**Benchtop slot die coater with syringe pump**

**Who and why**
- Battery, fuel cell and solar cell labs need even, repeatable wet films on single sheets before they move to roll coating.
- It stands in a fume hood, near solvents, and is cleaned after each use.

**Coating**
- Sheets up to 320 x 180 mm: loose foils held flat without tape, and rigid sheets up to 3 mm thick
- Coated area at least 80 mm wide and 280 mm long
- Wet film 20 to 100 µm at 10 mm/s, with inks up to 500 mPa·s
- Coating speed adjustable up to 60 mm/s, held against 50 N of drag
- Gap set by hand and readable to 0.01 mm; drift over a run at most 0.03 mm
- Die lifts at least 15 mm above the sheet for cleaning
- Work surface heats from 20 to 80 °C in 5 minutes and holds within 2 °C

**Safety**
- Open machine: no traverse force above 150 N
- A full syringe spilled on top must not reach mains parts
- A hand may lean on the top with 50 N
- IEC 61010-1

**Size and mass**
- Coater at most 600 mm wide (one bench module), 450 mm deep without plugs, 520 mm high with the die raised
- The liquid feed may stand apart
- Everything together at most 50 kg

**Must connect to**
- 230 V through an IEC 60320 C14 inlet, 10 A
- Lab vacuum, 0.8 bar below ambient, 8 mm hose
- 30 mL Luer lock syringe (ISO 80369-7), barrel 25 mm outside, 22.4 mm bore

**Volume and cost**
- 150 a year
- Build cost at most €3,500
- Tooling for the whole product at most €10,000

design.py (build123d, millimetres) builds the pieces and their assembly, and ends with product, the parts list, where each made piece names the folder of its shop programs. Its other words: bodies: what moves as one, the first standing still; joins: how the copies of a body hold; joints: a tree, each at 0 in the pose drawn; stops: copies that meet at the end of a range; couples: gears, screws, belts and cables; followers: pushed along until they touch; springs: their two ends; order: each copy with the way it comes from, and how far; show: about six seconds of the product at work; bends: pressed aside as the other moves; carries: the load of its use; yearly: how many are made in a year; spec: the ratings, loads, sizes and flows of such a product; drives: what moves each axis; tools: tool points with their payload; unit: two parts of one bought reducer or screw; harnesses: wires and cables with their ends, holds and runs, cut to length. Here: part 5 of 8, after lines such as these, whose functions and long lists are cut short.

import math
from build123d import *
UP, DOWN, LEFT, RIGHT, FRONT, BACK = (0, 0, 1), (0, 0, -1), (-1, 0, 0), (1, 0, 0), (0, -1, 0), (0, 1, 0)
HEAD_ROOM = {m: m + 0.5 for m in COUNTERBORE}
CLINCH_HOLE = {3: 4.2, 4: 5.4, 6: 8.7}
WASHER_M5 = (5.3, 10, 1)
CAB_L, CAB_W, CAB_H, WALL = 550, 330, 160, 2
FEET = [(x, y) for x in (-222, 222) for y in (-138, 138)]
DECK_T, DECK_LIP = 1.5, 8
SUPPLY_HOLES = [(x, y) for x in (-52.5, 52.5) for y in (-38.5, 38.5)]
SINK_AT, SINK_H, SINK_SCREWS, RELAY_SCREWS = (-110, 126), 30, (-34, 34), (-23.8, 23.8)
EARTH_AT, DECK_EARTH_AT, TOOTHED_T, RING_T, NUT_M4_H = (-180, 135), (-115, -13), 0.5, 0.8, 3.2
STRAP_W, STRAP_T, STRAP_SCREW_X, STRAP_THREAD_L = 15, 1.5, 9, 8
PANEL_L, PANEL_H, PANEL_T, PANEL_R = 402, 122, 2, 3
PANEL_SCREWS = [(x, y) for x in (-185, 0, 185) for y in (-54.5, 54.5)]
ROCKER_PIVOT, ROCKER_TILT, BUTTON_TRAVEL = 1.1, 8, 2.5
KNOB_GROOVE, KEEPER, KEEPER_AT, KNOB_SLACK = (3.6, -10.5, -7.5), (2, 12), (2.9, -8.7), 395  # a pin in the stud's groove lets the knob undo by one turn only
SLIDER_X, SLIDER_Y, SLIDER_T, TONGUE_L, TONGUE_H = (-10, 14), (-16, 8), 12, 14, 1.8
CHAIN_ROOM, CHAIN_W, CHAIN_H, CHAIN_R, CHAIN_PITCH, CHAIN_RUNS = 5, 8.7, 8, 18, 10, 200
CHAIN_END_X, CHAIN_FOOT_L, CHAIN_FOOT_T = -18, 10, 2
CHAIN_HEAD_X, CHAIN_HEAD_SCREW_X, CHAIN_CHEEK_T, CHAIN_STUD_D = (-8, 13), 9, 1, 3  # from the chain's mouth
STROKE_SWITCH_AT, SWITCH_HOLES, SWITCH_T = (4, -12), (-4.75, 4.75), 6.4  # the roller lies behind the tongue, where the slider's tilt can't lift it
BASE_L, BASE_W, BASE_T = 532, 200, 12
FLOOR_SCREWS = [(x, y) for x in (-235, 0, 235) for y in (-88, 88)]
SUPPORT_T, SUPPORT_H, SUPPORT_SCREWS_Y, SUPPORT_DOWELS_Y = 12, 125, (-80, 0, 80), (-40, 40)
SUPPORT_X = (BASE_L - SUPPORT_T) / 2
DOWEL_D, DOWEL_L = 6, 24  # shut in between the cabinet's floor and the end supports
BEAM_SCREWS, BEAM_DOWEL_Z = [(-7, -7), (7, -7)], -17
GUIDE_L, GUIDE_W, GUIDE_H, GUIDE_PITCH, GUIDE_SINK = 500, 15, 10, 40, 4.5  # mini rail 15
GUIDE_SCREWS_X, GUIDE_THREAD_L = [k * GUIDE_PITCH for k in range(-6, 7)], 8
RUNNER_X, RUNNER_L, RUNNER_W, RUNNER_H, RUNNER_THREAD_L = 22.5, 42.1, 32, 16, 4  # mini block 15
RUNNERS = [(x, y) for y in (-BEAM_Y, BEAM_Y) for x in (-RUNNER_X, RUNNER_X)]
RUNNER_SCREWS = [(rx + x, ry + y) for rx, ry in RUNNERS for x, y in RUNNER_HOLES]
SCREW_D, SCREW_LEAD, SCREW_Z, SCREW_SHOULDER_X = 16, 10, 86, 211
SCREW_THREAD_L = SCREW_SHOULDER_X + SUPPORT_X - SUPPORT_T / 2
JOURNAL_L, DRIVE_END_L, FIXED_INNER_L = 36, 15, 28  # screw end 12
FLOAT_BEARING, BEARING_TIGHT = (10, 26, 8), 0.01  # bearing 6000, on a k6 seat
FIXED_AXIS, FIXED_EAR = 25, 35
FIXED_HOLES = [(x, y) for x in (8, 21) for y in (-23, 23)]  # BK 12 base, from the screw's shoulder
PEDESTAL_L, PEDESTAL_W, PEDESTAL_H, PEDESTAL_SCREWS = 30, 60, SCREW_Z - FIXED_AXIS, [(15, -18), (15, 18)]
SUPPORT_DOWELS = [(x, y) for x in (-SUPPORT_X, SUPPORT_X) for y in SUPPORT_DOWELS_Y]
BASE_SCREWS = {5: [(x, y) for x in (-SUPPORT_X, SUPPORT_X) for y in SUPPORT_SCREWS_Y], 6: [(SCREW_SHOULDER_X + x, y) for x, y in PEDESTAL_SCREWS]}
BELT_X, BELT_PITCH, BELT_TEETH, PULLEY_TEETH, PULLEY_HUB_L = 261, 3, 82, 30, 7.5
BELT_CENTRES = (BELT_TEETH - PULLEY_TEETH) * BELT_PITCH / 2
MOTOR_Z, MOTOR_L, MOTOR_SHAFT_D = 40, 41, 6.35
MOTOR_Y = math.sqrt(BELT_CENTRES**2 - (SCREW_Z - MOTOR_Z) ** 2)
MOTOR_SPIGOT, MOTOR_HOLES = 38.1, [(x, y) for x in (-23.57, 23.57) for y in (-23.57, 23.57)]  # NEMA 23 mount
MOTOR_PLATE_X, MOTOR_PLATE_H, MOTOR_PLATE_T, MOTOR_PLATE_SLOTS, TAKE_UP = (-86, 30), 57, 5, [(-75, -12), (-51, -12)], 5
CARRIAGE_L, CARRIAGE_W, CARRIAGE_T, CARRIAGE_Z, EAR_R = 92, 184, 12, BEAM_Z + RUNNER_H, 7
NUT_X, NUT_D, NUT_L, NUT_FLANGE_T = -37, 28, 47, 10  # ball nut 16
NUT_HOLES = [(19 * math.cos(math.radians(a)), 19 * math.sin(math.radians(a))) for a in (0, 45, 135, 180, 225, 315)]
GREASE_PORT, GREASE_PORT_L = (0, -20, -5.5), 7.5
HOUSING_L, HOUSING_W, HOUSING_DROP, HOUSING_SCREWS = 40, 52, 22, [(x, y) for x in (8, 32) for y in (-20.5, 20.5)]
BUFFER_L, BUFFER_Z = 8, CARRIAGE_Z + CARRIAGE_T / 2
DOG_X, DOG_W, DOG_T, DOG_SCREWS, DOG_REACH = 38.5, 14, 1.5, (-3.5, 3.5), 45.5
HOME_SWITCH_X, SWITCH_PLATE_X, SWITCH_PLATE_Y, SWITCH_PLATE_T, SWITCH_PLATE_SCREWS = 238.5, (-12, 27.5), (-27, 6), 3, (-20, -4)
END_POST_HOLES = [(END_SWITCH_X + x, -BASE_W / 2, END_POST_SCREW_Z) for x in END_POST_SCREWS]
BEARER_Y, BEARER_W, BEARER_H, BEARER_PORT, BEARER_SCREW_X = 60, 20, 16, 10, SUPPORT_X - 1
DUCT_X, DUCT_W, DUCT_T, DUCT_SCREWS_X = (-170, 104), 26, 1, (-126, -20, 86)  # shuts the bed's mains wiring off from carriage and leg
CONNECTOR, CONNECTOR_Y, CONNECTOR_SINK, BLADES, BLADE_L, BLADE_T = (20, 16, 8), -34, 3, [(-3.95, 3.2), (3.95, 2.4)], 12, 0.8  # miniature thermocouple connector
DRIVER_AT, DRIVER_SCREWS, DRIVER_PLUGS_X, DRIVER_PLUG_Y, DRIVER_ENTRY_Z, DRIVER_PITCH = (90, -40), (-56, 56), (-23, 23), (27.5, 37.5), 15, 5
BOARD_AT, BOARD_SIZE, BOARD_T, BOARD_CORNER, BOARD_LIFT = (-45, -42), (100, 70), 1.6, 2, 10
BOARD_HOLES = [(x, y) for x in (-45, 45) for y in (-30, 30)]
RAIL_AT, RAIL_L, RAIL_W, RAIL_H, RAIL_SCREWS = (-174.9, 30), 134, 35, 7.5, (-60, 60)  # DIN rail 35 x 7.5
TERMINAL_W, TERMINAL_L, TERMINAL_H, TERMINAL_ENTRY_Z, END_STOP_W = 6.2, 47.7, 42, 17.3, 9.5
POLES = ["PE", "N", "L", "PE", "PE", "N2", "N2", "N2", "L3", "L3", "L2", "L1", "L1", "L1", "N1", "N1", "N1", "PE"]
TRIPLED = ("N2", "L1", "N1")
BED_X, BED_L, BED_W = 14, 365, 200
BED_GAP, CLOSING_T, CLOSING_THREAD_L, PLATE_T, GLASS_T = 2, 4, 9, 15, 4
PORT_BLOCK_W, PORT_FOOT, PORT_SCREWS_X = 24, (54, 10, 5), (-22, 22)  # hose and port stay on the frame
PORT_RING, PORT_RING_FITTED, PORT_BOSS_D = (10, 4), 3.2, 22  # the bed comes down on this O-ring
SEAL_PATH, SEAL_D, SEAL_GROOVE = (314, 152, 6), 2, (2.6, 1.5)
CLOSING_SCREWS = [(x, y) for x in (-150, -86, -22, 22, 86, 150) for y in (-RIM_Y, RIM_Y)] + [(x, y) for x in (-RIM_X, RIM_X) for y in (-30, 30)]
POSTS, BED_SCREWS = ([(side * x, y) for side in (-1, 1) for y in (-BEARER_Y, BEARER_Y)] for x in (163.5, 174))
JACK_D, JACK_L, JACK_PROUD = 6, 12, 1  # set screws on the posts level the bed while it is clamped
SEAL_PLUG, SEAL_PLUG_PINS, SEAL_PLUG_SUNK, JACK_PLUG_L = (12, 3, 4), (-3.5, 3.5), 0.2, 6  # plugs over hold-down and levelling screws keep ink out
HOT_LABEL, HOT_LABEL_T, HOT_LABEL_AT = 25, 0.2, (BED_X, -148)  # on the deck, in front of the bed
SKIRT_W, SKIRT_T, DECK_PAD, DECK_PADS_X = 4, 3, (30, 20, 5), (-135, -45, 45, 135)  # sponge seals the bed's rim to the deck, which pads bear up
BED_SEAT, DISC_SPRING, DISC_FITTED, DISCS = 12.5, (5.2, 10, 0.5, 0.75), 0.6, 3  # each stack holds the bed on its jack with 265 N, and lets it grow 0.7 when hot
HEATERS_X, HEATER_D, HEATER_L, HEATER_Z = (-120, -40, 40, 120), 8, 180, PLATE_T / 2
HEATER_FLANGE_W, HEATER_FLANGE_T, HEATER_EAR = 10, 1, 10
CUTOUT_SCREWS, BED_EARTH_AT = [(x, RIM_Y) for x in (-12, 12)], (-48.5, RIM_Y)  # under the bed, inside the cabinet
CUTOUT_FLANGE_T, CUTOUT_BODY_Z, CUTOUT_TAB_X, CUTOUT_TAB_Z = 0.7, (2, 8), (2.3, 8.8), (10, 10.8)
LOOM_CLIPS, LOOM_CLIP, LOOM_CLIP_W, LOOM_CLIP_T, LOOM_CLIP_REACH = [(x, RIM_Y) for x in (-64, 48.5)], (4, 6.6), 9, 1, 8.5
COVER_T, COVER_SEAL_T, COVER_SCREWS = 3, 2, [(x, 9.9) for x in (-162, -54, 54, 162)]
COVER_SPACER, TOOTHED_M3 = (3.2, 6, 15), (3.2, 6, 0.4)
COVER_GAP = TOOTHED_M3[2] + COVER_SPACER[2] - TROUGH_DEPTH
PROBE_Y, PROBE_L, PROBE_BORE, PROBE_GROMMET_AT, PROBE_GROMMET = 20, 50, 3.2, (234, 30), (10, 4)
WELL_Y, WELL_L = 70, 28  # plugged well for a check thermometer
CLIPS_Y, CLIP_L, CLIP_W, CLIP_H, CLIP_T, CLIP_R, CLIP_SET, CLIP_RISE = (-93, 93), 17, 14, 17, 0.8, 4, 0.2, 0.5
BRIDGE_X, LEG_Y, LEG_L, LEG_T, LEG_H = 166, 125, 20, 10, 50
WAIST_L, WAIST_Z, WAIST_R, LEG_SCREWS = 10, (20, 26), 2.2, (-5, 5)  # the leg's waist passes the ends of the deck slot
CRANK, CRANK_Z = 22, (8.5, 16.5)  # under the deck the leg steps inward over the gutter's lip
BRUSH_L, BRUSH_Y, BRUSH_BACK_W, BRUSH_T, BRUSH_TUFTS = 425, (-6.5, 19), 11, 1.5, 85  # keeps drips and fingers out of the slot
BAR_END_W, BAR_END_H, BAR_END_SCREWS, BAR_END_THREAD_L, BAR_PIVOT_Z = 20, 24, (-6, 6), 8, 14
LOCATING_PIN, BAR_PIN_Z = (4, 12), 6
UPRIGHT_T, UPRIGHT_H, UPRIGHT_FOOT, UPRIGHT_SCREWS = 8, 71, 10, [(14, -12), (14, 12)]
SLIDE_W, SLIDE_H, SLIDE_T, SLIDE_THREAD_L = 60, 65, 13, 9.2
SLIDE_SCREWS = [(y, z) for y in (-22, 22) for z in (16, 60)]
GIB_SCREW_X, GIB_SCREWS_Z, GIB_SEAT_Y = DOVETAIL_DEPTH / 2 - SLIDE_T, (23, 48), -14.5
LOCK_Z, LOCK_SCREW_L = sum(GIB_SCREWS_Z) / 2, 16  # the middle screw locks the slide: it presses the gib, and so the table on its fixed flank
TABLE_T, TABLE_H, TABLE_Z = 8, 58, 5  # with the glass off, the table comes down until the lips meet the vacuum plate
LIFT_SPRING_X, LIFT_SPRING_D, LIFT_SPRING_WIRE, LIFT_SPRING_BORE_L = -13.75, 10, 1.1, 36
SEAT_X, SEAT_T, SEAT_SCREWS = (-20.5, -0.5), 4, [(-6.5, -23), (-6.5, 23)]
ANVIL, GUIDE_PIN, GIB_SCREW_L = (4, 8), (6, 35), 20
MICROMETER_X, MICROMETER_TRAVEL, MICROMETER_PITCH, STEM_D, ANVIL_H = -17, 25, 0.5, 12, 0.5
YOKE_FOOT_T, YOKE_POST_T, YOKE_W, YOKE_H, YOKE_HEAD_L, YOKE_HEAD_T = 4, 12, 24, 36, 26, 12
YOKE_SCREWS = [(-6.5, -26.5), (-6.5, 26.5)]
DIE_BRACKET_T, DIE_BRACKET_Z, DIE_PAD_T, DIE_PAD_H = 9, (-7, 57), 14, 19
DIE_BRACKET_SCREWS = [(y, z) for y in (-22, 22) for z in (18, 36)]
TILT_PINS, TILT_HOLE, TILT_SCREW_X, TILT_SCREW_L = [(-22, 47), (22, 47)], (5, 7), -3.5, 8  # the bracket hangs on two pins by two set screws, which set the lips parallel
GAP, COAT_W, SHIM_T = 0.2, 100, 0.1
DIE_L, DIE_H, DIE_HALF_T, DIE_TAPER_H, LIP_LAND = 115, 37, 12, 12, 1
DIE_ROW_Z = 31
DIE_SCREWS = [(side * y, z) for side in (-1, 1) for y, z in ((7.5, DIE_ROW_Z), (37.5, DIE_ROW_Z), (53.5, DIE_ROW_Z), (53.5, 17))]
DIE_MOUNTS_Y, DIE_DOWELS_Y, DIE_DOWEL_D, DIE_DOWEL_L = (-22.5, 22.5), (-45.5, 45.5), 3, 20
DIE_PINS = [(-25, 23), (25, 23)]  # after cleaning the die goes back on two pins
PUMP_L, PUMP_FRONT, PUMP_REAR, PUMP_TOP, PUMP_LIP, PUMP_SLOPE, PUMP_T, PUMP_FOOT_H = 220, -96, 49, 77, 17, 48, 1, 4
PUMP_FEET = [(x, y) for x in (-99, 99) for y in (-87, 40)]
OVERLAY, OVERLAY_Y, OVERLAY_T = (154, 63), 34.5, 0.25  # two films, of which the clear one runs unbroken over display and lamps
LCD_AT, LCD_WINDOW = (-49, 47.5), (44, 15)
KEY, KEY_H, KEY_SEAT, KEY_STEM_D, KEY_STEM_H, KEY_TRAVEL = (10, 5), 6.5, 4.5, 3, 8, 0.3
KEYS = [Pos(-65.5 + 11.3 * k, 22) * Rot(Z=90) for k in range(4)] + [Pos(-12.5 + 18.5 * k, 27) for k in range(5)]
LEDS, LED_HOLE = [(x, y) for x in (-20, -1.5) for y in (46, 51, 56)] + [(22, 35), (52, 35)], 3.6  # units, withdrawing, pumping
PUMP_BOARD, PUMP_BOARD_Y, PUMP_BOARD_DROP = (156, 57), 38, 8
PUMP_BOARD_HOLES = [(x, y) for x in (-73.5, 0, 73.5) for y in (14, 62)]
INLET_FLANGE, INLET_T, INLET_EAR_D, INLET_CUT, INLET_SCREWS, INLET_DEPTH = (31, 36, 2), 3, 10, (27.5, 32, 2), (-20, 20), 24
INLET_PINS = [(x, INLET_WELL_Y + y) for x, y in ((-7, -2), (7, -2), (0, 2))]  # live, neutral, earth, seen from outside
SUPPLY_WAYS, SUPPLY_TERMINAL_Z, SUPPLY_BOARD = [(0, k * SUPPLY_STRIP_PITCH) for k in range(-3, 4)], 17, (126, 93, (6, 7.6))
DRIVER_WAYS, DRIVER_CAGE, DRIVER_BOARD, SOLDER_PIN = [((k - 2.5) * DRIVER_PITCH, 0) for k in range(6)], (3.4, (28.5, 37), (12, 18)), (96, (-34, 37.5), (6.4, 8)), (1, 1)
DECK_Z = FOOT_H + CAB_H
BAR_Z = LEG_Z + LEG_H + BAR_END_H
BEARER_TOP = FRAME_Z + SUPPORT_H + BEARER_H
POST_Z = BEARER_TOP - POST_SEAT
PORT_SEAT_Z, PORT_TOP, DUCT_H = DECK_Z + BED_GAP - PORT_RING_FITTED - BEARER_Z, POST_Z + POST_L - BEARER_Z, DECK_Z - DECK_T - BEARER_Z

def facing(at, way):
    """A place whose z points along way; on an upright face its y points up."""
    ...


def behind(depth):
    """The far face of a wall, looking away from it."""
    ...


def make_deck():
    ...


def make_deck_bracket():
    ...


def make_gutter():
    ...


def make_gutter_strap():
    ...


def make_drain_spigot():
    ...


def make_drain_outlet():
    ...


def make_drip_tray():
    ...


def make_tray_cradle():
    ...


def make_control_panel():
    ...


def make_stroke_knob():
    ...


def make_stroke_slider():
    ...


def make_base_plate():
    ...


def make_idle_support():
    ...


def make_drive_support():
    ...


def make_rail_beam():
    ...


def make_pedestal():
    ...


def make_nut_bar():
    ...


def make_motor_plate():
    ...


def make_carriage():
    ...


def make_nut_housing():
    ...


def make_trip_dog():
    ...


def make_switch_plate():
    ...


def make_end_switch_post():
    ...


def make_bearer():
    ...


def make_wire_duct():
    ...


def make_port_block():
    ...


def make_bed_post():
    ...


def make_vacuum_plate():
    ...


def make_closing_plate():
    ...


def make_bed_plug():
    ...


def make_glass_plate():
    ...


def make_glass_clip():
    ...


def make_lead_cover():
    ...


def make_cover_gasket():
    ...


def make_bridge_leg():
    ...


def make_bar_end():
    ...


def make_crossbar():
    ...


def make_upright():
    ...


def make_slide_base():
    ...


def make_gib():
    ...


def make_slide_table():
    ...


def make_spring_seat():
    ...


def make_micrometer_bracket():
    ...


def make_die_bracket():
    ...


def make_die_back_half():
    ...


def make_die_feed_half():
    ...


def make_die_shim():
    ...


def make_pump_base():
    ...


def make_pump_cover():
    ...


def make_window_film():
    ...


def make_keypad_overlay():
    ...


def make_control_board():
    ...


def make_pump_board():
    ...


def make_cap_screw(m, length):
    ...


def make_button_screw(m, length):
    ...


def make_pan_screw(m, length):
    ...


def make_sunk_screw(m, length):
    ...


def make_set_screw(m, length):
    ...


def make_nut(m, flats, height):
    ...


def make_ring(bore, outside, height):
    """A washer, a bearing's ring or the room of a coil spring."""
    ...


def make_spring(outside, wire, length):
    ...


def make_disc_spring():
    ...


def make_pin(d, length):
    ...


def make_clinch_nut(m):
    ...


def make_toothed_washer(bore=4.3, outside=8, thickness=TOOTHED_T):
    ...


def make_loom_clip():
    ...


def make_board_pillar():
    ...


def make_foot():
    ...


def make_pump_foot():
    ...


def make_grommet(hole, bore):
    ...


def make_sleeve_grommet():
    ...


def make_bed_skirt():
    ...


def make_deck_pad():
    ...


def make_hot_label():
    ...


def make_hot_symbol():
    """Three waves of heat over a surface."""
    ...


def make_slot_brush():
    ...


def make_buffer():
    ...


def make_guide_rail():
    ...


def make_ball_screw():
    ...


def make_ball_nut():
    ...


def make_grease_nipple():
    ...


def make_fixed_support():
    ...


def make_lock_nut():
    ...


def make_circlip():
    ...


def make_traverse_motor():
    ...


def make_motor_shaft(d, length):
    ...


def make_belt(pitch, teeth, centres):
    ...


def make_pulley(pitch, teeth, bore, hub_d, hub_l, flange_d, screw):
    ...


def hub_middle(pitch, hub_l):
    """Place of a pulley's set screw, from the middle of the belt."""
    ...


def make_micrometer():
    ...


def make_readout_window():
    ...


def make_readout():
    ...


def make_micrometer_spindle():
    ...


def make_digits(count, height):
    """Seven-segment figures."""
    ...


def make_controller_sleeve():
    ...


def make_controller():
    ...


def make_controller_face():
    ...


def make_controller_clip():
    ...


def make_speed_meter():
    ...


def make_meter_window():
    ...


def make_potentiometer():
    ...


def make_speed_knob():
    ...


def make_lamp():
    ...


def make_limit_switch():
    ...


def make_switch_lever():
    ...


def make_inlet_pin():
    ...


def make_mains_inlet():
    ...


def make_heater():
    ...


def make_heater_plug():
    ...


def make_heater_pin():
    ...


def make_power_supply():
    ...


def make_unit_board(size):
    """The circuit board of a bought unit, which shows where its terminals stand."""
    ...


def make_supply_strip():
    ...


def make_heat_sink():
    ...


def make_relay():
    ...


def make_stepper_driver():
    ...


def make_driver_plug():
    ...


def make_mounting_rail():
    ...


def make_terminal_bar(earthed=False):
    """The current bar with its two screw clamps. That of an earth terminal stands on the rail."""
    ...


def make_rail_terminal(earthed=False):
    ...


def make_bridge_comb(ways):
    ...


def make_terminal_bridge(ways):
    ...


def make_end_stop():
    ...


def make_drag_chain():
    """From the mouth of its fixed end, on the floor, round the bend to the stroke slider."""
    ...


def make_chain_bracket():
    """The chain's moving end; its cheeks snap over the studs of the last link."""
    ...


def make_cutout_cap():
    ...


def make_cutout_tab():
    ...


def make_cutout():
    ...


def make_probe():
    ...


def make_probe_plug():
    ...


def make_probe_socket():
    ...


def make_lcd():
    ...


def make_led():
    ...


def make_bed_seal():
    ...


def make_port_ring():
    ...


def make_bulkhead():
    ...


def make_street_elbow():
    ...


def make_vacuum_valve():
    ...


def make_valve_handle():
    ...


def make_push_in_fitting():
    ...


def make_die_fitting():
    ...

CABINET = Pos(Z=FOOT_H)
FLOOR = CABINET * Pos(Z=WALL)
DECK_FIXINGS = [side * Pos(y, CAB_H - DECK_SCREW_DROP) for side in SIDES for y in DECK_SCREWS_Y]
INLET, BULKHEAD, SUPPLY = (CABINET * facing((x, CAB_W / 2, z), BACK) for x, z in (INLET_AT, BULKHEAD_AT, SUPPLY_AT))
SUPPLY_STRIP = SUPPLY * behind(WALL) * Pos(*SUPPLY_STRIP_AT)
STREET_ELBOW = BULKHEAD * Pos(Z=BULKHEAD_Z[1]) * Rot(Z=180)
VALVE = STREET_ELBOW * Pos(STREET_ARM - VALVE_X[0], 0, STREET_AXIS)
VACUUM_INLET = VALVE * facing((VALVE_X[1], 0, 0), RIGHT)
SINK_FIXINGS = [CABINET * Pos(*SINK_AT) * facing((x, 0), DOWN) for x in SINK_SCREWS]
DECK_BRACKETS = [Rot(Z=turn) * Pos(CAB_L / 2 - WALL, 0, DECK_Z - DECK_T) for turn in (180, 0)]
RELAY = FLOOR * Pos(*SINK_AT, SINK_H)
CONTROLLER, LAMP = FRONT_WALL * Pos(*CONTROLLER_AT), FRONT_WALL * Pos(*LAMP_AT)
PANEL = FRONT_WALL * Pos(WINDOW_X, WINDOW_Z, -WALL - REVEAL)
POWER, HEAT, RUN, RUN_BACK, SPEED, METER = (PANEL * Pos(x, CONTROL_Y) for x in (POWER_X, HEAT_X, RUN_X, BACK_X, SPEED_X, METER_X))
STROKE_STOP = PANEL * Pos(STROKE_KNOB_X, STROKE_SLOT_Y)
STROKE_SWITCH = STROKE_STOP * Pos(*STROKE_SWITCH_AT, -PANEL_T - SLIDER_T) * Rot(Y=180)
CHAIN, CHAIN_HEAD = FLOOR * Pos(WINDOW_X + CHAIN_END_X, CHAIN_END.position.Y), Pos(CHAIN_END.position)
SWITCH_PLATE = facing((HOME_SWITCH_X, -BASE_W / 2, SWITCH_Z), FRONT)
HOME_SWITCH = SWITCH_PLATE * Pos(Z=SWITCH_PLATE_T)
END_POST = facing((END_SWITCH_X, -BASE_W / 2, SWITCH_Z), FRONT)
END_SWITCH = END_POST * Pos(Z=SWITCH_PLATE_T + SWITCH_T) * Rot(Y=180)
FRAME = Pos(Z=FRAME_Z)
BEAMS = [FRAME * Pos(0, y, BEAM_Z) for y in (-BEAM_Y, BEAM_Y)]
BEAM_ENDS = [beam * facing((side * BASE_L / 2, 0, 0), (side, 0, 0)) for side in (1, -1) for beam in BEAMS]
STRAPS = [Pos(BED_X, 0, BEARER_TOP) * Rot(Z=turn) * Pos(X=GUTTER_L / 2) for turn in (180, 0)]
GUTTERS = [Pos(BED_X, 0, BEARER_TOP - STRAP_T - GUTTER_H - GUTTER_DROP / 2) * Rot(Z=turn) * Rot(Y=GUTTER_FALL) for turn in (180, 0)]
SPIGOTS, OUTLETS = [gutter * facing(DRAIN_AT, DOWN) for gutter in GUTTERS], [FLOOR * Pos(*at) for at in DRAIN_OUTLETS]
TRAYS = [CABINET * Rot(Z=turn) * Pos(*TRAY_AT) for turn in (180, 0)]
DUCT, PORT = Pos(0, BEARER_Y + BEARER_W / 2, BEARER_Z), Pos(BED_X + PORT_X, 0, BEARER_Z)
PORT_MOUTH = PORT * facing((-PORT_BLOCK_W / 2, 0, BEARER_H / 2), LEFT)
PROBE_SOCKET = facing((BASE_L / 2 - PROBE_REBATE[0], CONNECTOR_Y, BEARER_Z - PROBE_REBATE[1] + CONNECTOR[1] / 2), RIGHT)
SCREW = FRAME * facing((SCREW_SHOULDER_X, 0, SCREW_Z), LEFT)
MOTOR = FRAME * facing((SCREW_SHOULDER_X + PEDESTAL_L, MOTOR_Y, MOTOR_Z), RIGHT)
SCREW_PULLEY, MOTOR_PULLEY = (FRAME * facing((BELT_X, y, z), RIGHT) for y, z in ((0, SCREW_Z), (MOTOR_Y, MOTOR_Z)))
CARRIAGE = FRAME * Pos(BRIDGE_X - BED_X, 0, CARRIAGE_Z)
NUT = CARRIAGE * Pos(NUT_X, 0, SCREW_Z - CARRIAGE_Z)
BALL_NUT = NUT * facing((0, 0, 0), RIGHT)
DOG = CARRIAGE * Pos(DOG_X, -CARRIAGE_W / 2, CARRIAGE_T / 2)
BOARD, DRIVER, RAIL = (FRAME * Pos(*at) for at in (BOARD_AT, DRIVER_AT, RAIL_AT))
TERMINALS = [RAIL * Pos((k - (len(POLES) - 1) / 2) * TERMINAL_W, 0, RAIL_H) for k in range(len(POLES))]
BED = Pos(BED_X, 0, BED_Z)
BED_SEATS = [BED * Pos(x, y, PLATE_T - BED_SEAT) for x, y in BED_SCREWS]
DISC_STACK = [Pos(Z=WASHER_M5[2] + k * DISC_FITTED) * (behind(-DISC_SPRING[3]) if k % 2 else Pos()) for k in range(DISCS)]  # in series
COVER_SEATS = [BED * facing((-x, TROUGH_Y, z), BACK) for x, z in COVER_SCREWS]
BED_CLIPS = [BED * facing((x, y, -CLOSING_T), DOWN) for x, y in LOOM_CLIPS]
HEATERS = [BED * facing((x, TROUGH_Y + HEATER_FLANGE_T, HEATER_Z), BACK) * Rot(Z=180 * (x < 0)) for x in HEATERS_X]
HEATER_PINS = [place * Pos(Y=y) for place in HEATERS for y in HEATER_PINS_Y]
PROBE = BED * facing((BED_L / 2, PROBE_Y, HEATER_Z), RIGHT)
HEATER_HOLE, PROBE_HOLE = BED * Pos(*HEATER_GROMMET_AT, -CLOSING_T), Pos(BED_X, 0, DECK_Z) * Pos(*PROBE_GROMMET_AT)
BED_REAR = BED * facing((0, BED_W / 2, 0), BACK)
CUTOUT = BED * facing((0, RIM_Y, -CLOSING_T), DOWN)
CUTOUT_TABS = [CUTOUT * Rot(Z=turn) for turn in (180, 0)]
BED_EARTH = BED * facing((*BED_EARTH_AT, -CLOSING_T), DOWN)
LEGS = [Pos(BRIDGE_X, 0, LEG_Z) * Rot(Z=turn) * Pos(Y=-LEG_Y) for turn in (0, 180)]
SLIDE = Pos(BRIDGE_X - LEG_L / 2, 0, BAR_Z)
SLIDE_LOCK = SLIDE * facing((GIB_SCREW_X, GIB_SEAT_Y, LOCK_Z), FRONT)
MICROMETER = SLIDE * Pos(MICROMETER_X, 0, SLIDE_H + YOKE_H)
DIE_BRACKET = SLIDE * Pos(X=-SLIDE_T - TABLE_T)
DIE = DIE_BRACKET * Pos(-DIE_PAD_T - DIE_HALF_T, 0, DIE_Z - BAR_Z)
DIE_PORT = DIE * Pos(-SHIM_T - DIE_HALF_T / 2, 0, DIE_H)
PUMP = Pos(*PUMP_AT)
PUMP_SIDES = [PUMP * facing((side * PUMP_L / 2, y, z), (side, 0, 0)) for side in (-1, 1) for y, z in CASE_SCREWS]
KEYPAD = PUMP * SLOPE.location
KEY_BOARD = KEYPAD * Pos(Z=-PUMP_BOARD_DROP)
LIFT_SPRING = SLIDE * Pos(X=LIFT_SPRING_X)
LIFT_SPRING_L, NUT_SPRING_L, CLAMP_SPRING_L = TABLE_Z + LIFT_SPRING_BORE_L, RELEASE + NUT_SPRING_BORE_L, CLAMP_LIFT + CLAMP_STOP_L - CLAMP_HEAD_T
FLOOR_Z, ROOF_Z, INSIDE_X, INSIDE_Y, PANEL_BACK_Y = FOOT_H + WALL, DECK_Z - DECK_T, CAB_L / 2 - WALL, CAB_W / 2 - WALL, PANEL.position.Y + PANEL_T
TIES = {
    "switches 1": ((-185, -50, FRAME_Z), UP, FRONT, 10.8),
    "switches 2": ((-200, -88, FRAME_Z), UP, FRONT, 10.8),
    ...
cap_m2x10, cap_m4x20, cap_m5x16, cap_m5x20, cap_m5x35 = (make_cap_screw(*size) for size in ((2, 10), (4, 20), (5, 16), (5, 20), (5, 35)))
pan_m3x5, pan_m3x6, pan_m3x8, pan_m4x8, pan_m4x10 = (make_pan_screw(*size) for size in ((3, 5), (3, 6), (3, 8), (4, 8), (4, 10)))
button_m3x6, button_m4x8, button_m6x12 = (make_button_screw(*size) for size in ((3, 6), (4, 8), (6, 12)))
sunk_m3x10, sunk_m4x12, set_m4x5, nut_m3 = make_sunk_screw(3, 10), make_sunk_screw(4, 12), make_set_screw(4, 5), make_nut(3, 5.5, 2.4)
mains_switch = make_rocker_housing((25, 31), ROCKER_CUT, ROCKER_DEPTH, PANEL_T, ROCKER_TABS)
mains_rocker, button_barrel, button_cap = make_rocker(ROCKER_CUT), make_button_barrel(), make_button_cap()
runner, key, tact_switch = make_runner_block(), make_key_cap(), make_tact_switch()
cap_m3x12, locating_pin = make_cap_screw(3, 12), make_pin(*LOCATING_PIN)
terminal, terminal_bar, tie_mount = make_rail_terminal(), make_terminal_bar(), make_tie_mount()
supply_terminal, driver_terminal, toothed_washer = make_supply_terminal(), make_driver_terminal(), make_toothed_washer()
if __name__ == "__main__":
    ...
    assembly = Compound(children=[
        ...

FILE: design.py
        *[FLOOR * Pos(x, y) * make_clinch_nut(6) for x, y in FEET],  # Foot nut
        *[CABINET * Pos(x, y) * make_foot() for x, y in FEET],  # Foot
        *[CABINET * Pos(x, y) * behind(7) * make_button_screw(6, 16) for x, y in FEET],  # Foot screw
        Pos(Z=DECK_Z) * make_deck(),  # Deck-1
        *[place * make_deck_bracket() for place in DECK_BRACKETS],  # Deck bracket
        *[place * behind(DECK_T) * make_clinch_nut(4) for place in DECK_FIXINGS],  # Deck nut
        *[place * Pos(Z=WALL) * button_m4x8 for place in DECK_FIXINGS],  # Deck screw
        HEATER_HOLE * make_sleeve_grommet(),  # Heater grommet-1
        PROBE_HOLE * make_grommet(*PROBE_GROMMET),  # Probe grommet-1
        *[Pos(BED_X, 0, ROOF_Z - BRUSH_T / 2) * Rot(X=turn) * Pos(Y=LEG_Y) * make_slot_brush() for turn in (180, 0)],  # Slot brush
        *[place * make_gutter() for place in GUTTERS],  # Gutter
        *[place * make_gutter_strap() for place in STRAPS],  # Gutter strap
        *[place * Pos(STRAP_SCREW_X, y, STRAP_T) * make_button_screw(3, 8) for place in STRAPS for y in (-BEARER_Y, BEARER_Y)],  # Strap screw
        *[place * make_drain_spigot() for place in SPIGOTS],  # Drain spigot
        *[place * make_drain_outlet() for place in OUTLETS],  # Drain outlet
        *[place * make_tray_cradle() for place in TRAYS],  # Tray cradle
        *[place * make_drip_tray() for place in TRAYS],  # Drip tray
        *[Pos(BED_X + x, y, BEARER_TOP) * make_deck_pad() for y in (-BEARER_Y, BEARER_Y) for x in DECK_PADS_X],  # Deck pad
        Pos(BED_X, 0, DECK_Z) * make_bed_skirt(),  # Bed skirt-1
        Pos(*HOT_LABEL_AT, DECK_Z) * make_hot_label(),  # Hot label-1
        Pos(*HOT_LABEL_AT, DECK_Z + HOT_LABEL_T) * make_hot_symbol(),  # Hot symbol-1

        PANEL * make_control_panel(),  # Control panel-1
        *[PANEL * Pos(x, y) * behind(PANEL_T) * pan_m4x8 for x, y in PANEL_SCREWS],  # Panel screw
        POWER * mains_switch,  # Power switch-1
        POWER * Pos(Z=ROCKER_PIVOT) * Rot(X=-ROCKER_TILT) * mains_rocker,  # Power rocker-1
        HEAT * mains_switch,  # Heat switch-1
        HEAT * Pos(Z=ROCKER_PIVOT) * Rot(X=ROCKER_TILT) * mains_rocker,  # Heat rocker-1
        RUN * button_barrel,  # Run button-1
        RUN * button_cap,  # Run cap-1
        RUN_BACK * button_barrel,  # Return button-1
        RUN_BACK * button_cap,  # Return cap-1
        *[place * behind(PANEL_T) * make_nut(16, 19, 3) for place in (RUN, RUN_BACK)],  # Button nut
        SPEED * Pos(Z=-PANEL_T) * Rot(Z=-90) * make_potentiometer(),  # Potentiometer-1
        SPEED * Pos(Z=-6.9) * make_pin(6, 21.8),  # Potentiometer shaft-1
        SPEED * make_nut(8, 11, 2.5),  # Potentiometer nut-1
        SPEED * Pos(Z=1) * make_speed_knob(),  # Speed knob-1
        SPEED * facing((0, -9, 10), FRONT) * make_set_screw(3, 6),  # Knob set screw-1
        METER * make_speed_meter(),  # Speed meter-1
        METER * make_meter_window(),  # Meter window-1
        METER * Pos(8, 0, 3) * make_digits(3, 16),  # Meter display-1
        STROKE_STOP * make_stroke_knob(),  # Stroke knob-1
        STROKE_STOP * Pos(Z=-PANEL_T) * make_stroke_slider(),  # Stroke slider-1
        STROKE_STOP * facing((KEEPER_AT[0], SLIDER_Y[1], KEEPER_AT[1]), FRONT) * make_pin(*KEEPER),  # Keeper pin-1
        CHAIN * make_drag_chain(),  # Drag chain-1
        CHAIN_HEAD * make_chain_bracket(),  # Chain bracket-1
        *[place * make_sunk_screw(3, 8) for place in (CHAIN * Pos(CHAIN_FOOT_L / 2, 0, CHAIN_FOOT_T), CHAIN_HEAD * facing((CHAIN_HEAD_SCREW_X, 0, CHAIN_H / 2), DOWN))],  # Chain screw
        CHAIN * Pos(X=CHAIN_FOOT_L / 2) * behind(WALL) * nut_m3,  # Chain nut-1
        *[place * make_limit_switch() for place in (STROKE_SWITCH, HOME_SWITCH, END_SWITCH)],  # Limit switch
        *[place * make_switch_lever() for place in (STROKE_SWITCH, HOME_SWITCH, END_SWITCH)],  # Switch lever
        *[place * Pos(x, 0, SWITCH_T) * cap_m2x10 for place in (STROKE_SWITCH, HOME_SWITCH, END_POST * Pos(Z=SWITCH_PLATE_T)) for x in SWITCH_HOLES],  # Switch screw
        CONTROLLER * make_controller_sleeve(),  # Controller sleeve-1
        CONTROLLER * make_controller(),  # Temperature controller-1
        CONTROLLER * make_controller_face(),  # Controller face-1
        CONTROLLER * Pos(4, 12, 7) * make_digits(3, 11),  # Actual value display-1
        CONTROLLER * Pos(8, -1, 7) * make_digits(3, 8),  # Set value display-1
        CONTROLLER * Pos(Z=-WALL) * make_controller_clip(),  # Controller clip-1
        LAMP * make_lamp(),  # Heater lamp-1
        LAMP * behind(WALL) * make_nut(8, 10, 2),  # Lamp nut-1

        INLET * make_mains_inlet(),  # Mains inlet-1
        *[INLET * Pos(x, y) * make_inlet_pin() for x, y in INLET_PINS],  # Inlet pin
        *[INLET * Pos(x, 0, INLET_T) * sunk_m3x10 for x in INLET_SCREWS],  # Inlet screw
        *[INLET * Pos(X=x) * behind(WALL) * nut_m3 for x in INLET_SCREWS],  # Inlet nut
        BULKHEAD * make_bulkhead(),  # Vacuum bulkhead-1
        BULKHEAD * behind(WALL) * make_nut(14, 17, 4),  # Bulkhead nut-1
        STREET_ELBOW * make_street_elbow(),  # Street elbow-1
        VALVE * make_vacuum_valve(),  # Vacuum valve-1
        VALVE * make_valve_handle(),  # Valve handle-1
        VACUUM_INLET * make_push_in_fitting(),  # Vacuum fitting-1
        SUPPLY * behind(WALL) * make_power_supply(),  # Power supply-1
        SUPPLY * behind(WALL) * make_unit_board(SUPPLY_BOARD),  # Supply board-1
        SUPPLY_STRIP * make_supply_strip(),  # Supply terminal strip-1
        *[SUPPLY_STRIP * Pos(*at) * supply_terminal for at in SUPPLY_WAYS],  # Supply terminal
        *[SUPPLY * Pos(x, y) * pan_m3x5 for x, y in SUPPLY_HOLES],  # Supply screw
        FLOOR * Pos(*SINK_AT) * make_heat_sink(),  # Heat sink-1
        *[place * Pos(Z=TOOTHED_T) * pan_m4x10 for place in SINK_FIXINGS],  # Sink screw
        RELAY * make_relay(),  # Solid state relay-1
        *[RELAY * Pos(x, 0, 3) * pan_m4x10 for x in RELAY_SCREWS],  # Relay screw

        FRAME * make_base_plate(),  # Base plate-1
        *[CABINET * facing(at, DOWN) * button_m6x12 for at in FLOOR_SCREWS],  # Floor screw
        FRAME * Pos(X=-SUPPORT_X) * make_idle_support(),  # Idle support-1
        FRAME * Pos(X=SUPPORT_X) * make_drive_support(),  # Drive support-1
        *[FRAME * Pos(x, y) * behind(BASE_T - HEAD_ROOM[5]) * cap_m5x16 for x, y in BASE_SCREWS[5]],  # Support screw
        *[FRAME * Pos(x, y, -BASE_T) * make_pin(DOWEL_D, DOWEL_L) for x, y in SUPPORT_DOWELS],  # Support dowel
        *[beam * make_rail_beam() for beam in BEAMS],  # Rail beam
        *[place * Pos(y, z, -HEAD_ROOM[5]) * cap_m5x16 for place in BEAM_ENDS for y, z in BEAM_SCREWS],  # Beam screw
        *[place * Pos(0, BEAM_DOWEL_Z, -DOWEL_L) * make_pin(DOWEL_D, DOWEL_L) for place in BEAM_ENDS],  # Beam dowel
        *[beam * make_guide_rail() for beam in BEAMS],  # Guide rail
        *[beam * Pos(x, 0, GUIDE_H - GUIDE_SINK) * cap_m3x12 for beam in BEAMS for x in GUIDE_SCREWS_X],  # Guide rail screw
        *[FRAME * facing((side * (SUPPORT_X - SUPPORT_T / 2), 0, BUFFER_Z), (-side, 0, 0)) * make_buffer() for side in (-1, 1)],  # Buffer
        FRAME * Pos(X=SCREW_SHOULDER_X) * make_pedestal(),  # Pedestal-1
        *[FRAME * Pos(x, y) * behind(BASE_T - HEAD_ROOM[6]) * make_cap_screw(6, 16) for x, y in BASE_SCREWS[6]],  # Pedestal screw
        FRAME * Pos(SCREW_SHOULDER_X, 0, SCREW_Z) * make_fixed_support(),  # Fixed bearing unit-1
        SCREW * Pos(Z=-FIXED_INNER_L) * make_ring(12, 19.8, FIXED_INNER_L),  # Fixed bearing inner rings-1
        *[FRAME * Pos(SCREW_SHOULDER_X + x, y, PEDESTAL_H + FIXED_EAR) * make_cap_screw(6, 45) for x, y in FIXED_HOLES],  # Bearing unit screw
        SCREW * make_ball_screw(),  # Ball screw-1
        SCREW * Pos(Z=-JOURNAL_L) * make_lock_nut(),  # Bearing lock nut-1
        SCREW * Pos(Z=SCREW_THREAD_L) * make_ring(FLOAT_BEARING[0], 15.1, FLOAT_BEARING[2]),  # Floating bearing inner ring-1
        SCREW * Pos(Z=SCREW_THREAD_L) * make_ring(15.3, *FLOAT_BEARING[1:]),  # Floating bearing outer ring-1
        SCREW * Pos(Z=SCREW_THREAD_L + FLOAT_BEARING[2]) * make_circlip(),  # Circlip-1
        MOTOR * make_motor_plate(),  # Motor plate-1
        MOTOR * Pos(sum(map(Vector, MOTOR_PLATE_SLOTS), Vector()) / 2) * Pos(Z=MOTOR_PLATE_T) * make_nut_bar(),  # Nut bar-1
        *[MOTOR * Pos(x, y) * behind(PEDESTAL_L) * make_cap_screw(5, 40) for x, y in MOTOR_PLATE_SLOTS],  # Motor plate screw
        MOTOR * make_traverse_motor(),  # Traverse motor-1
        MOTOR * make_motor_shaft(MOTOR_SHAFT_D, 21),  # Traverse motor shaft-1
        *[MOTOR * Pos(x, y) * behind(5) * make_cap_screw(5, 10) for x, y in MOTOR_HOLES],  # Traverse motor screw
        SCREW_PULLEY * make_pulley(BELT_PITCH, PULLEY_TEETH, 10, 20, PULLEY_HUB_L, 32, 4),  # Screw pulley-1
        MOTOR_PULLEY * make_pulley(BELT_PITCH, PULLEY_TEETH, MOTOR_SHAFT_D, 20, PULLEY_HUB_L, 32, 4),  # Motor pulley-1
        *[place * facing((0, flat + 5, hub_middle(BELT_PITCH, PULLEY_HUB_L)), BACK) * set_m4x5 for place, flat in ((SCREW_PULLEY, 4.5), (MOTOR_PULLEY, MOTOR_SHAFT_D / 2 - 0.5))],  # Pulley set screw
        SCREW_PULLEY * Rot(Z=math.degrees(math.atan2(MOTOR_Z - SCREW_Z, MOTOR_Y))) * make_belt(BELT_PITCH, (PULLEY_TEETH, PULLEY_TEETH), BELT_CENTRES),  # Traverse belt-1
        CARRIAGE * make_carriage(),  # Carriage-1
        *[CARRIAGE * Pos(x, y, -RUNNER_H) * runner for x, y in RUNNERS],  # Runner block
        *[CARRIAGE * Pos(x, y, CARRIAGE_T - HEAD_ROOM[3]) * cap_m3x12 for x, y in RUNNER_SCREWS],  # Runner screw
        *[CARRIAGE * Pos(NUT_X + x, y, CARRIAGE_T - HEAD_ROOM[5]) * cap_m5x16 for x, y in HOUSING_SCREWS],  # Carriage screw
        NUT * make_nut_housing(),  # Nut housing-1
        BALL_NUT * make_ball_nut(),  # Ball nut-1
        BALL_NUT * facing(GREASE_PORT, FRONT) * make_grease_nipple(),  # Grease nipple-1
        *[NUT * facing((-NUT_FLANGE_T, y, z), LEFT) * cap_m5x20 for y, z in NUT_HOLES],  # Nut flange screw
        DOG * make_trip_dog(),  # Trip dog-1
        *[DOG * facing((x, -DOG_T, 0), FRONT) * button_m3x6 for x in DOG_SCREWS],  # Dog screw
        SWITCH_PLATE * make_switch_plate(),  # Switch plate-1
        *[SWITCH_PLATE * Pos(SUPPORT_X - HOME_SWITCH_X, y, SWITCH_PLATE_T) * pan_m4x10 for y in SWITCH_PLATE_SCREWS],  # Switch plate screw
        END_POST * make_end_switch_post(),  # End switch post-1
        *[FRAME * facing(at, FRONT) * Pos(Z=SWITCH_PLATE_T) * pan_m3x8 for at in END_POST_HOLES],  # End post screw
        *[FRAME * Pos(0, y, SUPPORT_H) * make_bearer() for y in (-BEARER_Y, BEARER_Y)],  # Bearer
        *[FRAME * Pos(x, y, SUPPORT_H + BEARER_H) * make_sunk_screw(5, 25) for x in (-BEARER_SCREW_X, BEARER_SCREW_X) for y in (-BEARER_Y, BEARER_Y)],  # Bearer screw
        DUCT * make_wire_duct(),  # Wire duct-1
        *[DUCT * facing((x, DUCT_T, BEARER_H / 2), BACK) * button_m4x8 for x in DUCT_SCREWS_X],  # Duct screw
        PORT * make_port_block(),  # Port block-1
        *[PORT * facing((x, BEARER_Y - BEARER_W / 2 - PORT_FOOT[1], BEARER_H / 2), FRONT) * cap_m4x20 for x in PORT_SCREWS_X],  # Port block screw
        PORT * Pos(Z=PORT_SEAT_Z + PORT_RING_FITTED / 2) * make_port_ring(),  # Port ring-1
        PORT_MOUTH * make_push_in_fitting(),  # Vacuum fitting-2
        PROBE_SOCKET * make_probe_socket(),  # Probe socket-1
        PROBE_SOCKET * Pos(-CONNECTOR[0] / 2, 0, CONNECTOR[2] - CONNECTOR_SINK) * cap_m2x10,  # Probe socket screw-1
        PROBE_SOCKET * make_probe_plug(),  # Probe plug-1
        DRIVER * make_stepper_driver(),  # Stepper driver-1
        *[DRIVER * Pos(X=x) * make_driver_plug() for x in DRIVER_PLUGS_X],  # Driver terminal block
        *[DRIVER * Pos(X=x) * Pos(*at) * driver_terminal for x in DRIVER_PLUGS_X for at in DRIVER_WAYS],  # Driver terminal
        DRIVER * make_unit_board(DRIVER_BOARD),  # Driver board-1
        *[DRIVER * Pos(x, 0, 3) * pan_m4x10 for x in DRIVER_SCREWS],  # Driver screw
        *[BOARD * Pos(x, y) * make_board_pillar() for x, y in BOARD_HOLES],  # Board pillar
        BOARD * Pos(Z=BOARD_LIFT) * make_control_board(),  # Control board-1
        *[BOARD * Pos(x, y, BOARD_LIFT + BOARD_T) * pan_m3x6 for x, y in BOARD_HOLES],  # Control board screw
        RAIL * make_mounting_rail(),  # Mounting rail-1
        *[RAIL * Pos(x, 0, 1) * pan_m4x8 for x in RAIL_SCREWS],  # Rail screw
        *[place * terminal for place, net in zip(TERMINALS, POLES) if net[0] == "L"],  # Live terminal
        *[place * terminal for place, net in zip(TERMINALS, POLES) if net[0] == "N"],  # Neutral terminal
        *[place * make_rail_terminal(earthed=True) for place, net in zip(TERMINALS, POLES) if net == "PE"],  # Earth terminal
        *[place * terminal_bar for place, net in zip(TERMINALS, POLES) if net[0] == "L"],  # Live terminal bar
        *[place * terminal_bar for place, net in zip(TERMINALS, POLES) if net[0] == "N"],  # Neutral terminal bar
        *[place * make_terminal_bar(earthed=True) for place, net in zip(TERMINALS, POLES) if net == "PE"],  # Earth terminal bar
        TERMINALS[POLES.index("L3")] * Pos(Z=TERMINAL_H) * make_terminal_bridge(2),  # Two-way bridge-1
        *[TERMINALS[POLES.index(net)] * Pos(Z=TERMINAL_H) * make_terminal_bridge(3) for net in TRIPLED],  # Three-way bridge
        TERMINALS[POLES.index("L3")] * Pos(Z=TERMINAL_H) * make_bridge_comb(2),  # Two-way comb-1
        *[TERMINALS[POLES.index(net)] * Pos(Z=TERMINAL_H) * make_bridge_comb(3) for net in TRIPLED],  # Three-way comb
        *[RAIL * Pos(side * (len(POLES) * TERMINAL_W + END_STOP_W) / 2, 0, RAIL_H) * make_end_stop() for side in (-1, 1)],  # Rail end stop
        *[Plane(at, along, out).location * tie_mount for at, out, along, _ in TIES.values()],  # Tie mount

        *[Pos(BED_X + x, y, POST_Z) * make_bed_post() for x, y in POSTS],  # Bed post
        BED * make_vacuum_plate(),  # Vacuum plate-1
        BED * Pos(Z=SEAL_GROOVE[1] / 2) * make_bed_seal(),  # Bed seal-1
        BED * Pos(Z=-CLOSING_T) * make_closing_plate(),  # Closing plate-1
        *[BED * Pos(x, y) * behind(CLOSING_T) * sunk_m4x12 for x, y in CLOSING_SCREWS],  # Closing screw
        *[BED * Pos(x, y, JACK_L - CLOSING_T - JACK_PROUD) * make_set_screw(JACK_D, JACK_L) for x, y in POSTS],  # Levelling screw
        *[seat * make_ring(*WASHER_M5) for seat in BED_SEATS],  # Bed washer
        *[seat * layer * make_disc_spring() for layer in DISC_STACK for seat in BED_SEATS],  # Disc spring
        *[seat * Pos(Z=WASHER_M5[2] + DISCS * DISC_FITTED) * make_cap_screw(5, 30) for seat in BED_SEATS],  # Bed screw
        *[BED * Pos(x, y, PLATE_T - SEAL_PLUG_SUNK) * make_set_screw(JACK_D, JACK_PLUG_L) for x, y in POSTS],  # Levelling plug
        *[BED * Pos(x, y, PLATE_T - SEAL_PLUG_SUNK) * make_bed_plug() for x, y in BED_SCREWS],  # Bed plug
        *[place * make_heater() for place in HEATERS],  # Cartridge heater
        *[place * make_heater_plug() for place in HEATERS],  # Heater end plug
        *[place * make_heater_pin() for place in HEATER_PINS],  # Heater pin
        *[place * Pos(X=HEATER_EAR) * pan_m3x8 for place in HEATERS],  # Heater flange screw
        CUTOUT * make_cutout(),  # Thermal cut-out-1
        CUTOUT * make_cutout_cap(),  # Cut-out cap-1
        *[place * make_cutout_tab() for place in CUTOUT_TABS],  # Cut-out tab
        *[CUTOUT * Pos(x, 0, CUTOUT_FLANGE_T) * make_pan_screw(3, 12) for x, _ in CUTOUT_SCREWS],  # Cut-out screw
        BED_EARTH * Pos(Z=TOOTHED_T + RING_T) * make_pan_screw(4, 12),  # Bed earth screw-1
        *[place * make_loom_clip() for place in BED_CLIPS],  # Loom clip
        *[place * Pos(Z=LOOM_CLIP_T) * make_pan_screw(4, 12) for place in BED_CLIPS],  # Loom clip screw
        *[seat * make_toothed_washer(*TOOTHED_M3) for seat in COVER_SEATS],  # Cover toothed washer
        *[seat * Pos(Z=TOOTHED_M3[2]) * make_ring(*COVER_SPACER) for seat in COVER_SEATS],  # Cover spacer
        BED_REAR * make_cover_gasket(),  # Cover gasket-1
        BED_REAR * Pos(Z=COVER_GAP) * make_lead_cover(),  # Lead cover-1
        *[BED_REAR * Pos(x, z, COVER_GAP + COVER_T) * make_sunk_screw(3, 25) for x, z in COVER_SCREWS],  # Lead cover screw
        PROBE * make_probe(),  # Thermocouple-1
        BED * facing((BED_L / 2, WELL_Y, HEATER_Z), RIGHT) * make_cap_screw(5, 8),  # Thermometer well plug-1
        BED * Pos(Z=PLATE_T) * make_glass_plate(),  # Glass plate-1
        *[BED * Pos(-BED_L / 2, y, PLATE_T + GLASS_T - CLIP_SET) * make_glass_clip() for y in CLIPS_Y],  # Glass clip
        *[BED * facing((-BED_L / 2 - CLIP_T, y, HEATER_Z), LEFT) * button_m3x6 for y in CLIPS_Y],  # Clip screw

        *[leg * make_bridge_leg() for leg in LEGS],  # Bridge leg

        *[leg * Pos(x, CRANK, CRANK_Z[1]) * make_cap_screw(4, 25) for leg in LEGS for x in LEG_SCREWS],  # Leg screw
        *[leg * Pos(Z=LEG_H) * make_bar_end() for leg in LEGS],  # Bar end
        *[leg * Pos(x, 0, LEG_H + BAR_END_H) * make_button_screw(3, 30) for leg in LEGS for x in BAR_END_SCREWS],  # Bar end screw
        *[leg * facing((0, -LEG_T / 2, LEG_H + BAR_PIVOT_Z), FRONT) * make_cap_screw(5, 30) for leg in LEGS],  # Crossbar screw
        *[leg * facing((0, BAR_END_W - (LEG_T + LOCATING_PIN[1]) / 2, LEG_H + BAR_PIN_Z), BACK) * locating_pin for leg in LEGS],  # Crossbar pin
        Pos(BRIDGE_X, 0, BAR_Z) * make_crossbar(),  # Crossbar-1
        SLIDE * make_upright(),  # Upright-1
        *[SLIDE * Pos(x, y, UPRIGHT_FOOT) * cap_m5x20 for x, y in UPRIGHT_SCREWS],  # Upright screw
        SLIDE * make_slide_base(),  # Slide base-1
        *[SLIDE * facing((UPRIGHT_T, y, z), RIGHT) * make_sunk_screw(4, 16) for y, z in SLIDE_SCREWS],  # Slide base screw
        SLIDE * Pos(Z=TABLE_Z) * make_slide_table(),  # Slide table-1
        SLIDE * Pos(MICROMETER_X, 0, TABLE_Z + TABLE_H + ANVIL_H - ANVIL[1]) * make_pin(*ANVIL),  # Anvil-1
        SLIDE * make_gib(),  # Gib-1
        *[SLIDE * facing((GIB_SCREW_X, GIB_SEAT_Y - GIB_SCREW_L, z), FRONT) * make_set_screw(3, GIB_SCREW_L) for z in GIB_SCREWS_Z],  # Gib screw
        *[SLIDE * facing((GIB_SCREW_X, -SLIDE_W / 2, z), FRONT) * nut_m3 for z in GIB_SCREWS_Z],  # Gib nut
        SLIDE_LOCK * Pos(Z=LOCK_SCREW_L) * make_cap_screw(3, LOCK_SCREW_L),  # Slide lock screw-1
        SLIDE * make_spring_seat(),  # Spring seat-1
        *[SLIDE * Pos(x, y) * behind(SEAT_T) * sunk_m3x10 for x, y in SEAT_SCREWS],  # Seat screw
        LIFT_SPRING * Pos(Z=-SEAT_T) * make_pin(*GUIDE_PIN),  # Spring guide pin-1
        LIFT_SPRING * make_spring(LIFT_SPRING_D, LIFT_SPRING_WIRE, LIFT_SPRING_L),  # Lift spring-1
        SLIDE * Pos(Z=SLIDE_H) * make_micrometer_bracket(),  # Micrometer bracket-1
        *[SLIDE * Pos(x, y, SLIDE_H + YOKE_FOOT_T) * make_button_screw(3, 10) for x, y in YOKE_SCREWS],  # Micrometer bracket screw
        MICROMETER * make_micrometer(),  # Micrometer head-1
        MICROMETER * make_readout(),  # Micrometer readout-1
        MICROMETER * make_readout_window(),  # Readout window-1
        MICROMETER * make_micrometer_spindle(),  # Micrometer spindle-1
        MICROMETER * facing((0, YOKE_W / 2, -YOKE_HEAD_T / 2), BACK) * make_set_screw(4, 6),  # Stem set screw-1
        DIE_BRACKET * make_die_bracket(),  # Die bracket-1
        *[DIE_BRACKET * facing((-DIE_BRACKET_T, y, z), LEFT) * make_cap_screw(4, 16) for y, z in DIE_BRACKET_SCREWS],  # Die bracket screw
        *[DIE_BRACKET * facing((LOCATING_PIN[1] / 2, y, z), LEFT) * locating_pin for y, z in TILT_PINS],  # Tilt pin
        *[DIE_BRACKET * Pos(TILT_SCREW_X, y, z + LOCATING_PIN[0] / 2 + TILT_SCREW_L) * make_set_screw(3, TILT_SCREW_L) for y, z in TILT_PINS],  # Tilt screw
        *[DIE * facing((DIE_HALF_T - LOCATING_PIN[1] / 2, y, z), RIGHT) * locating_pin for y, z in DIE_PINS],  # Die locating pin
        DIE * make_die_back_half(),  # Die back half-1
        DIE * facing((0, 0, 0), LEFT) * make_die_shim(),  # Die shim-1
        DIE * Pos(X=-SHIM_T) * make_die_feed_half(),  # Die feed half-1
        *[DIE * facing((-DIE_DOWEL_L / 2, y, DIE_ROW_Z), RIGHT) * make_pin(DIE_DOWEL_D, DIE_DOWEL_L) for y in DIE_DOWELS_Y],  # Die dowel
        *[DIE * facing((DIE_HALF_T, y, z), RIGHT) * cap_m4x20 for y, z in DIE_SCREWS],  # Die screw
        *[DIE * facing((-SHIM_T - DIE_HALF_T, y, DIE_ROW_Z), LEFT) * cap_m5x35 for y in DIE_MOUNTS_Y],  # Die mounting screw
        DIE_PORT * make_die_fitting(),  # Die fitting-1

        PUMP * make_pump_base(),  # Pump base-1
        *[PUMP * Pos(x, y, PUMP_FOOT_H) * make_pump_foot() for x, y in PUMP_FEET],  # Pump foot
        PUMP * make_pump_cover(),  # Pump cover-1
        *[place * behind(2 * PUMP_T) * make_clinch_nut(3) for place in PUMP_SIDES],  # Case nut
        *[place * button_m3x6 for place in PUMP_SIDES],  # Case screw
        KEYPAD * make_window_film(),  # Window film-1
        KEYPAD * Pos(Z=OVERLAY_T) * make_keypad_overlay(),  # Keypad overlay-1
        *[KEYPAD * facing(at, DOWN) * make_ring(3, CLINCH_HOLE[3], PUMP_BOARD_DROP) for at in PUMP_BOARD_HOLES],  # Pump board standoff
        KEY_BOARD * Pos(0, PUMP_BOARD_Y, -BOARD_T) * make_pump_board(),  # Pump board-1
        *[KEY_BOARD * Pos(x, y) * behind(BOARD_T) * pan_m3x6 for x, y in PUMP_BOARD_HOLES],  # Pump board screw
        *[KEY_BOARD * place * tact_switch for place in KEYS],  # Key switch
        *[KEY_BOARD * place * Pos(Z=1) * make_pin(KEY_STEM_D, KEY_STEM_H - 1) for place in KEYS],  # Key stem
        *[KEY_BOARD * place * Pos(Z=KEY_SEAT) * key for place in KEYS],  # Key cap
        KEY_BOARD * Pos(*LCD_AT) * make_lcd(),  # Pump display-1
        KEY_BOARD * Pos(*LCD_AT) * Pos(4.5, 0, 6.8) * make_digits(3, 12),  # Pump display segments-1
        *[KEY_BOARD * Pos(x, y) * make_led() for x, y in LEDS],  # Pump LED
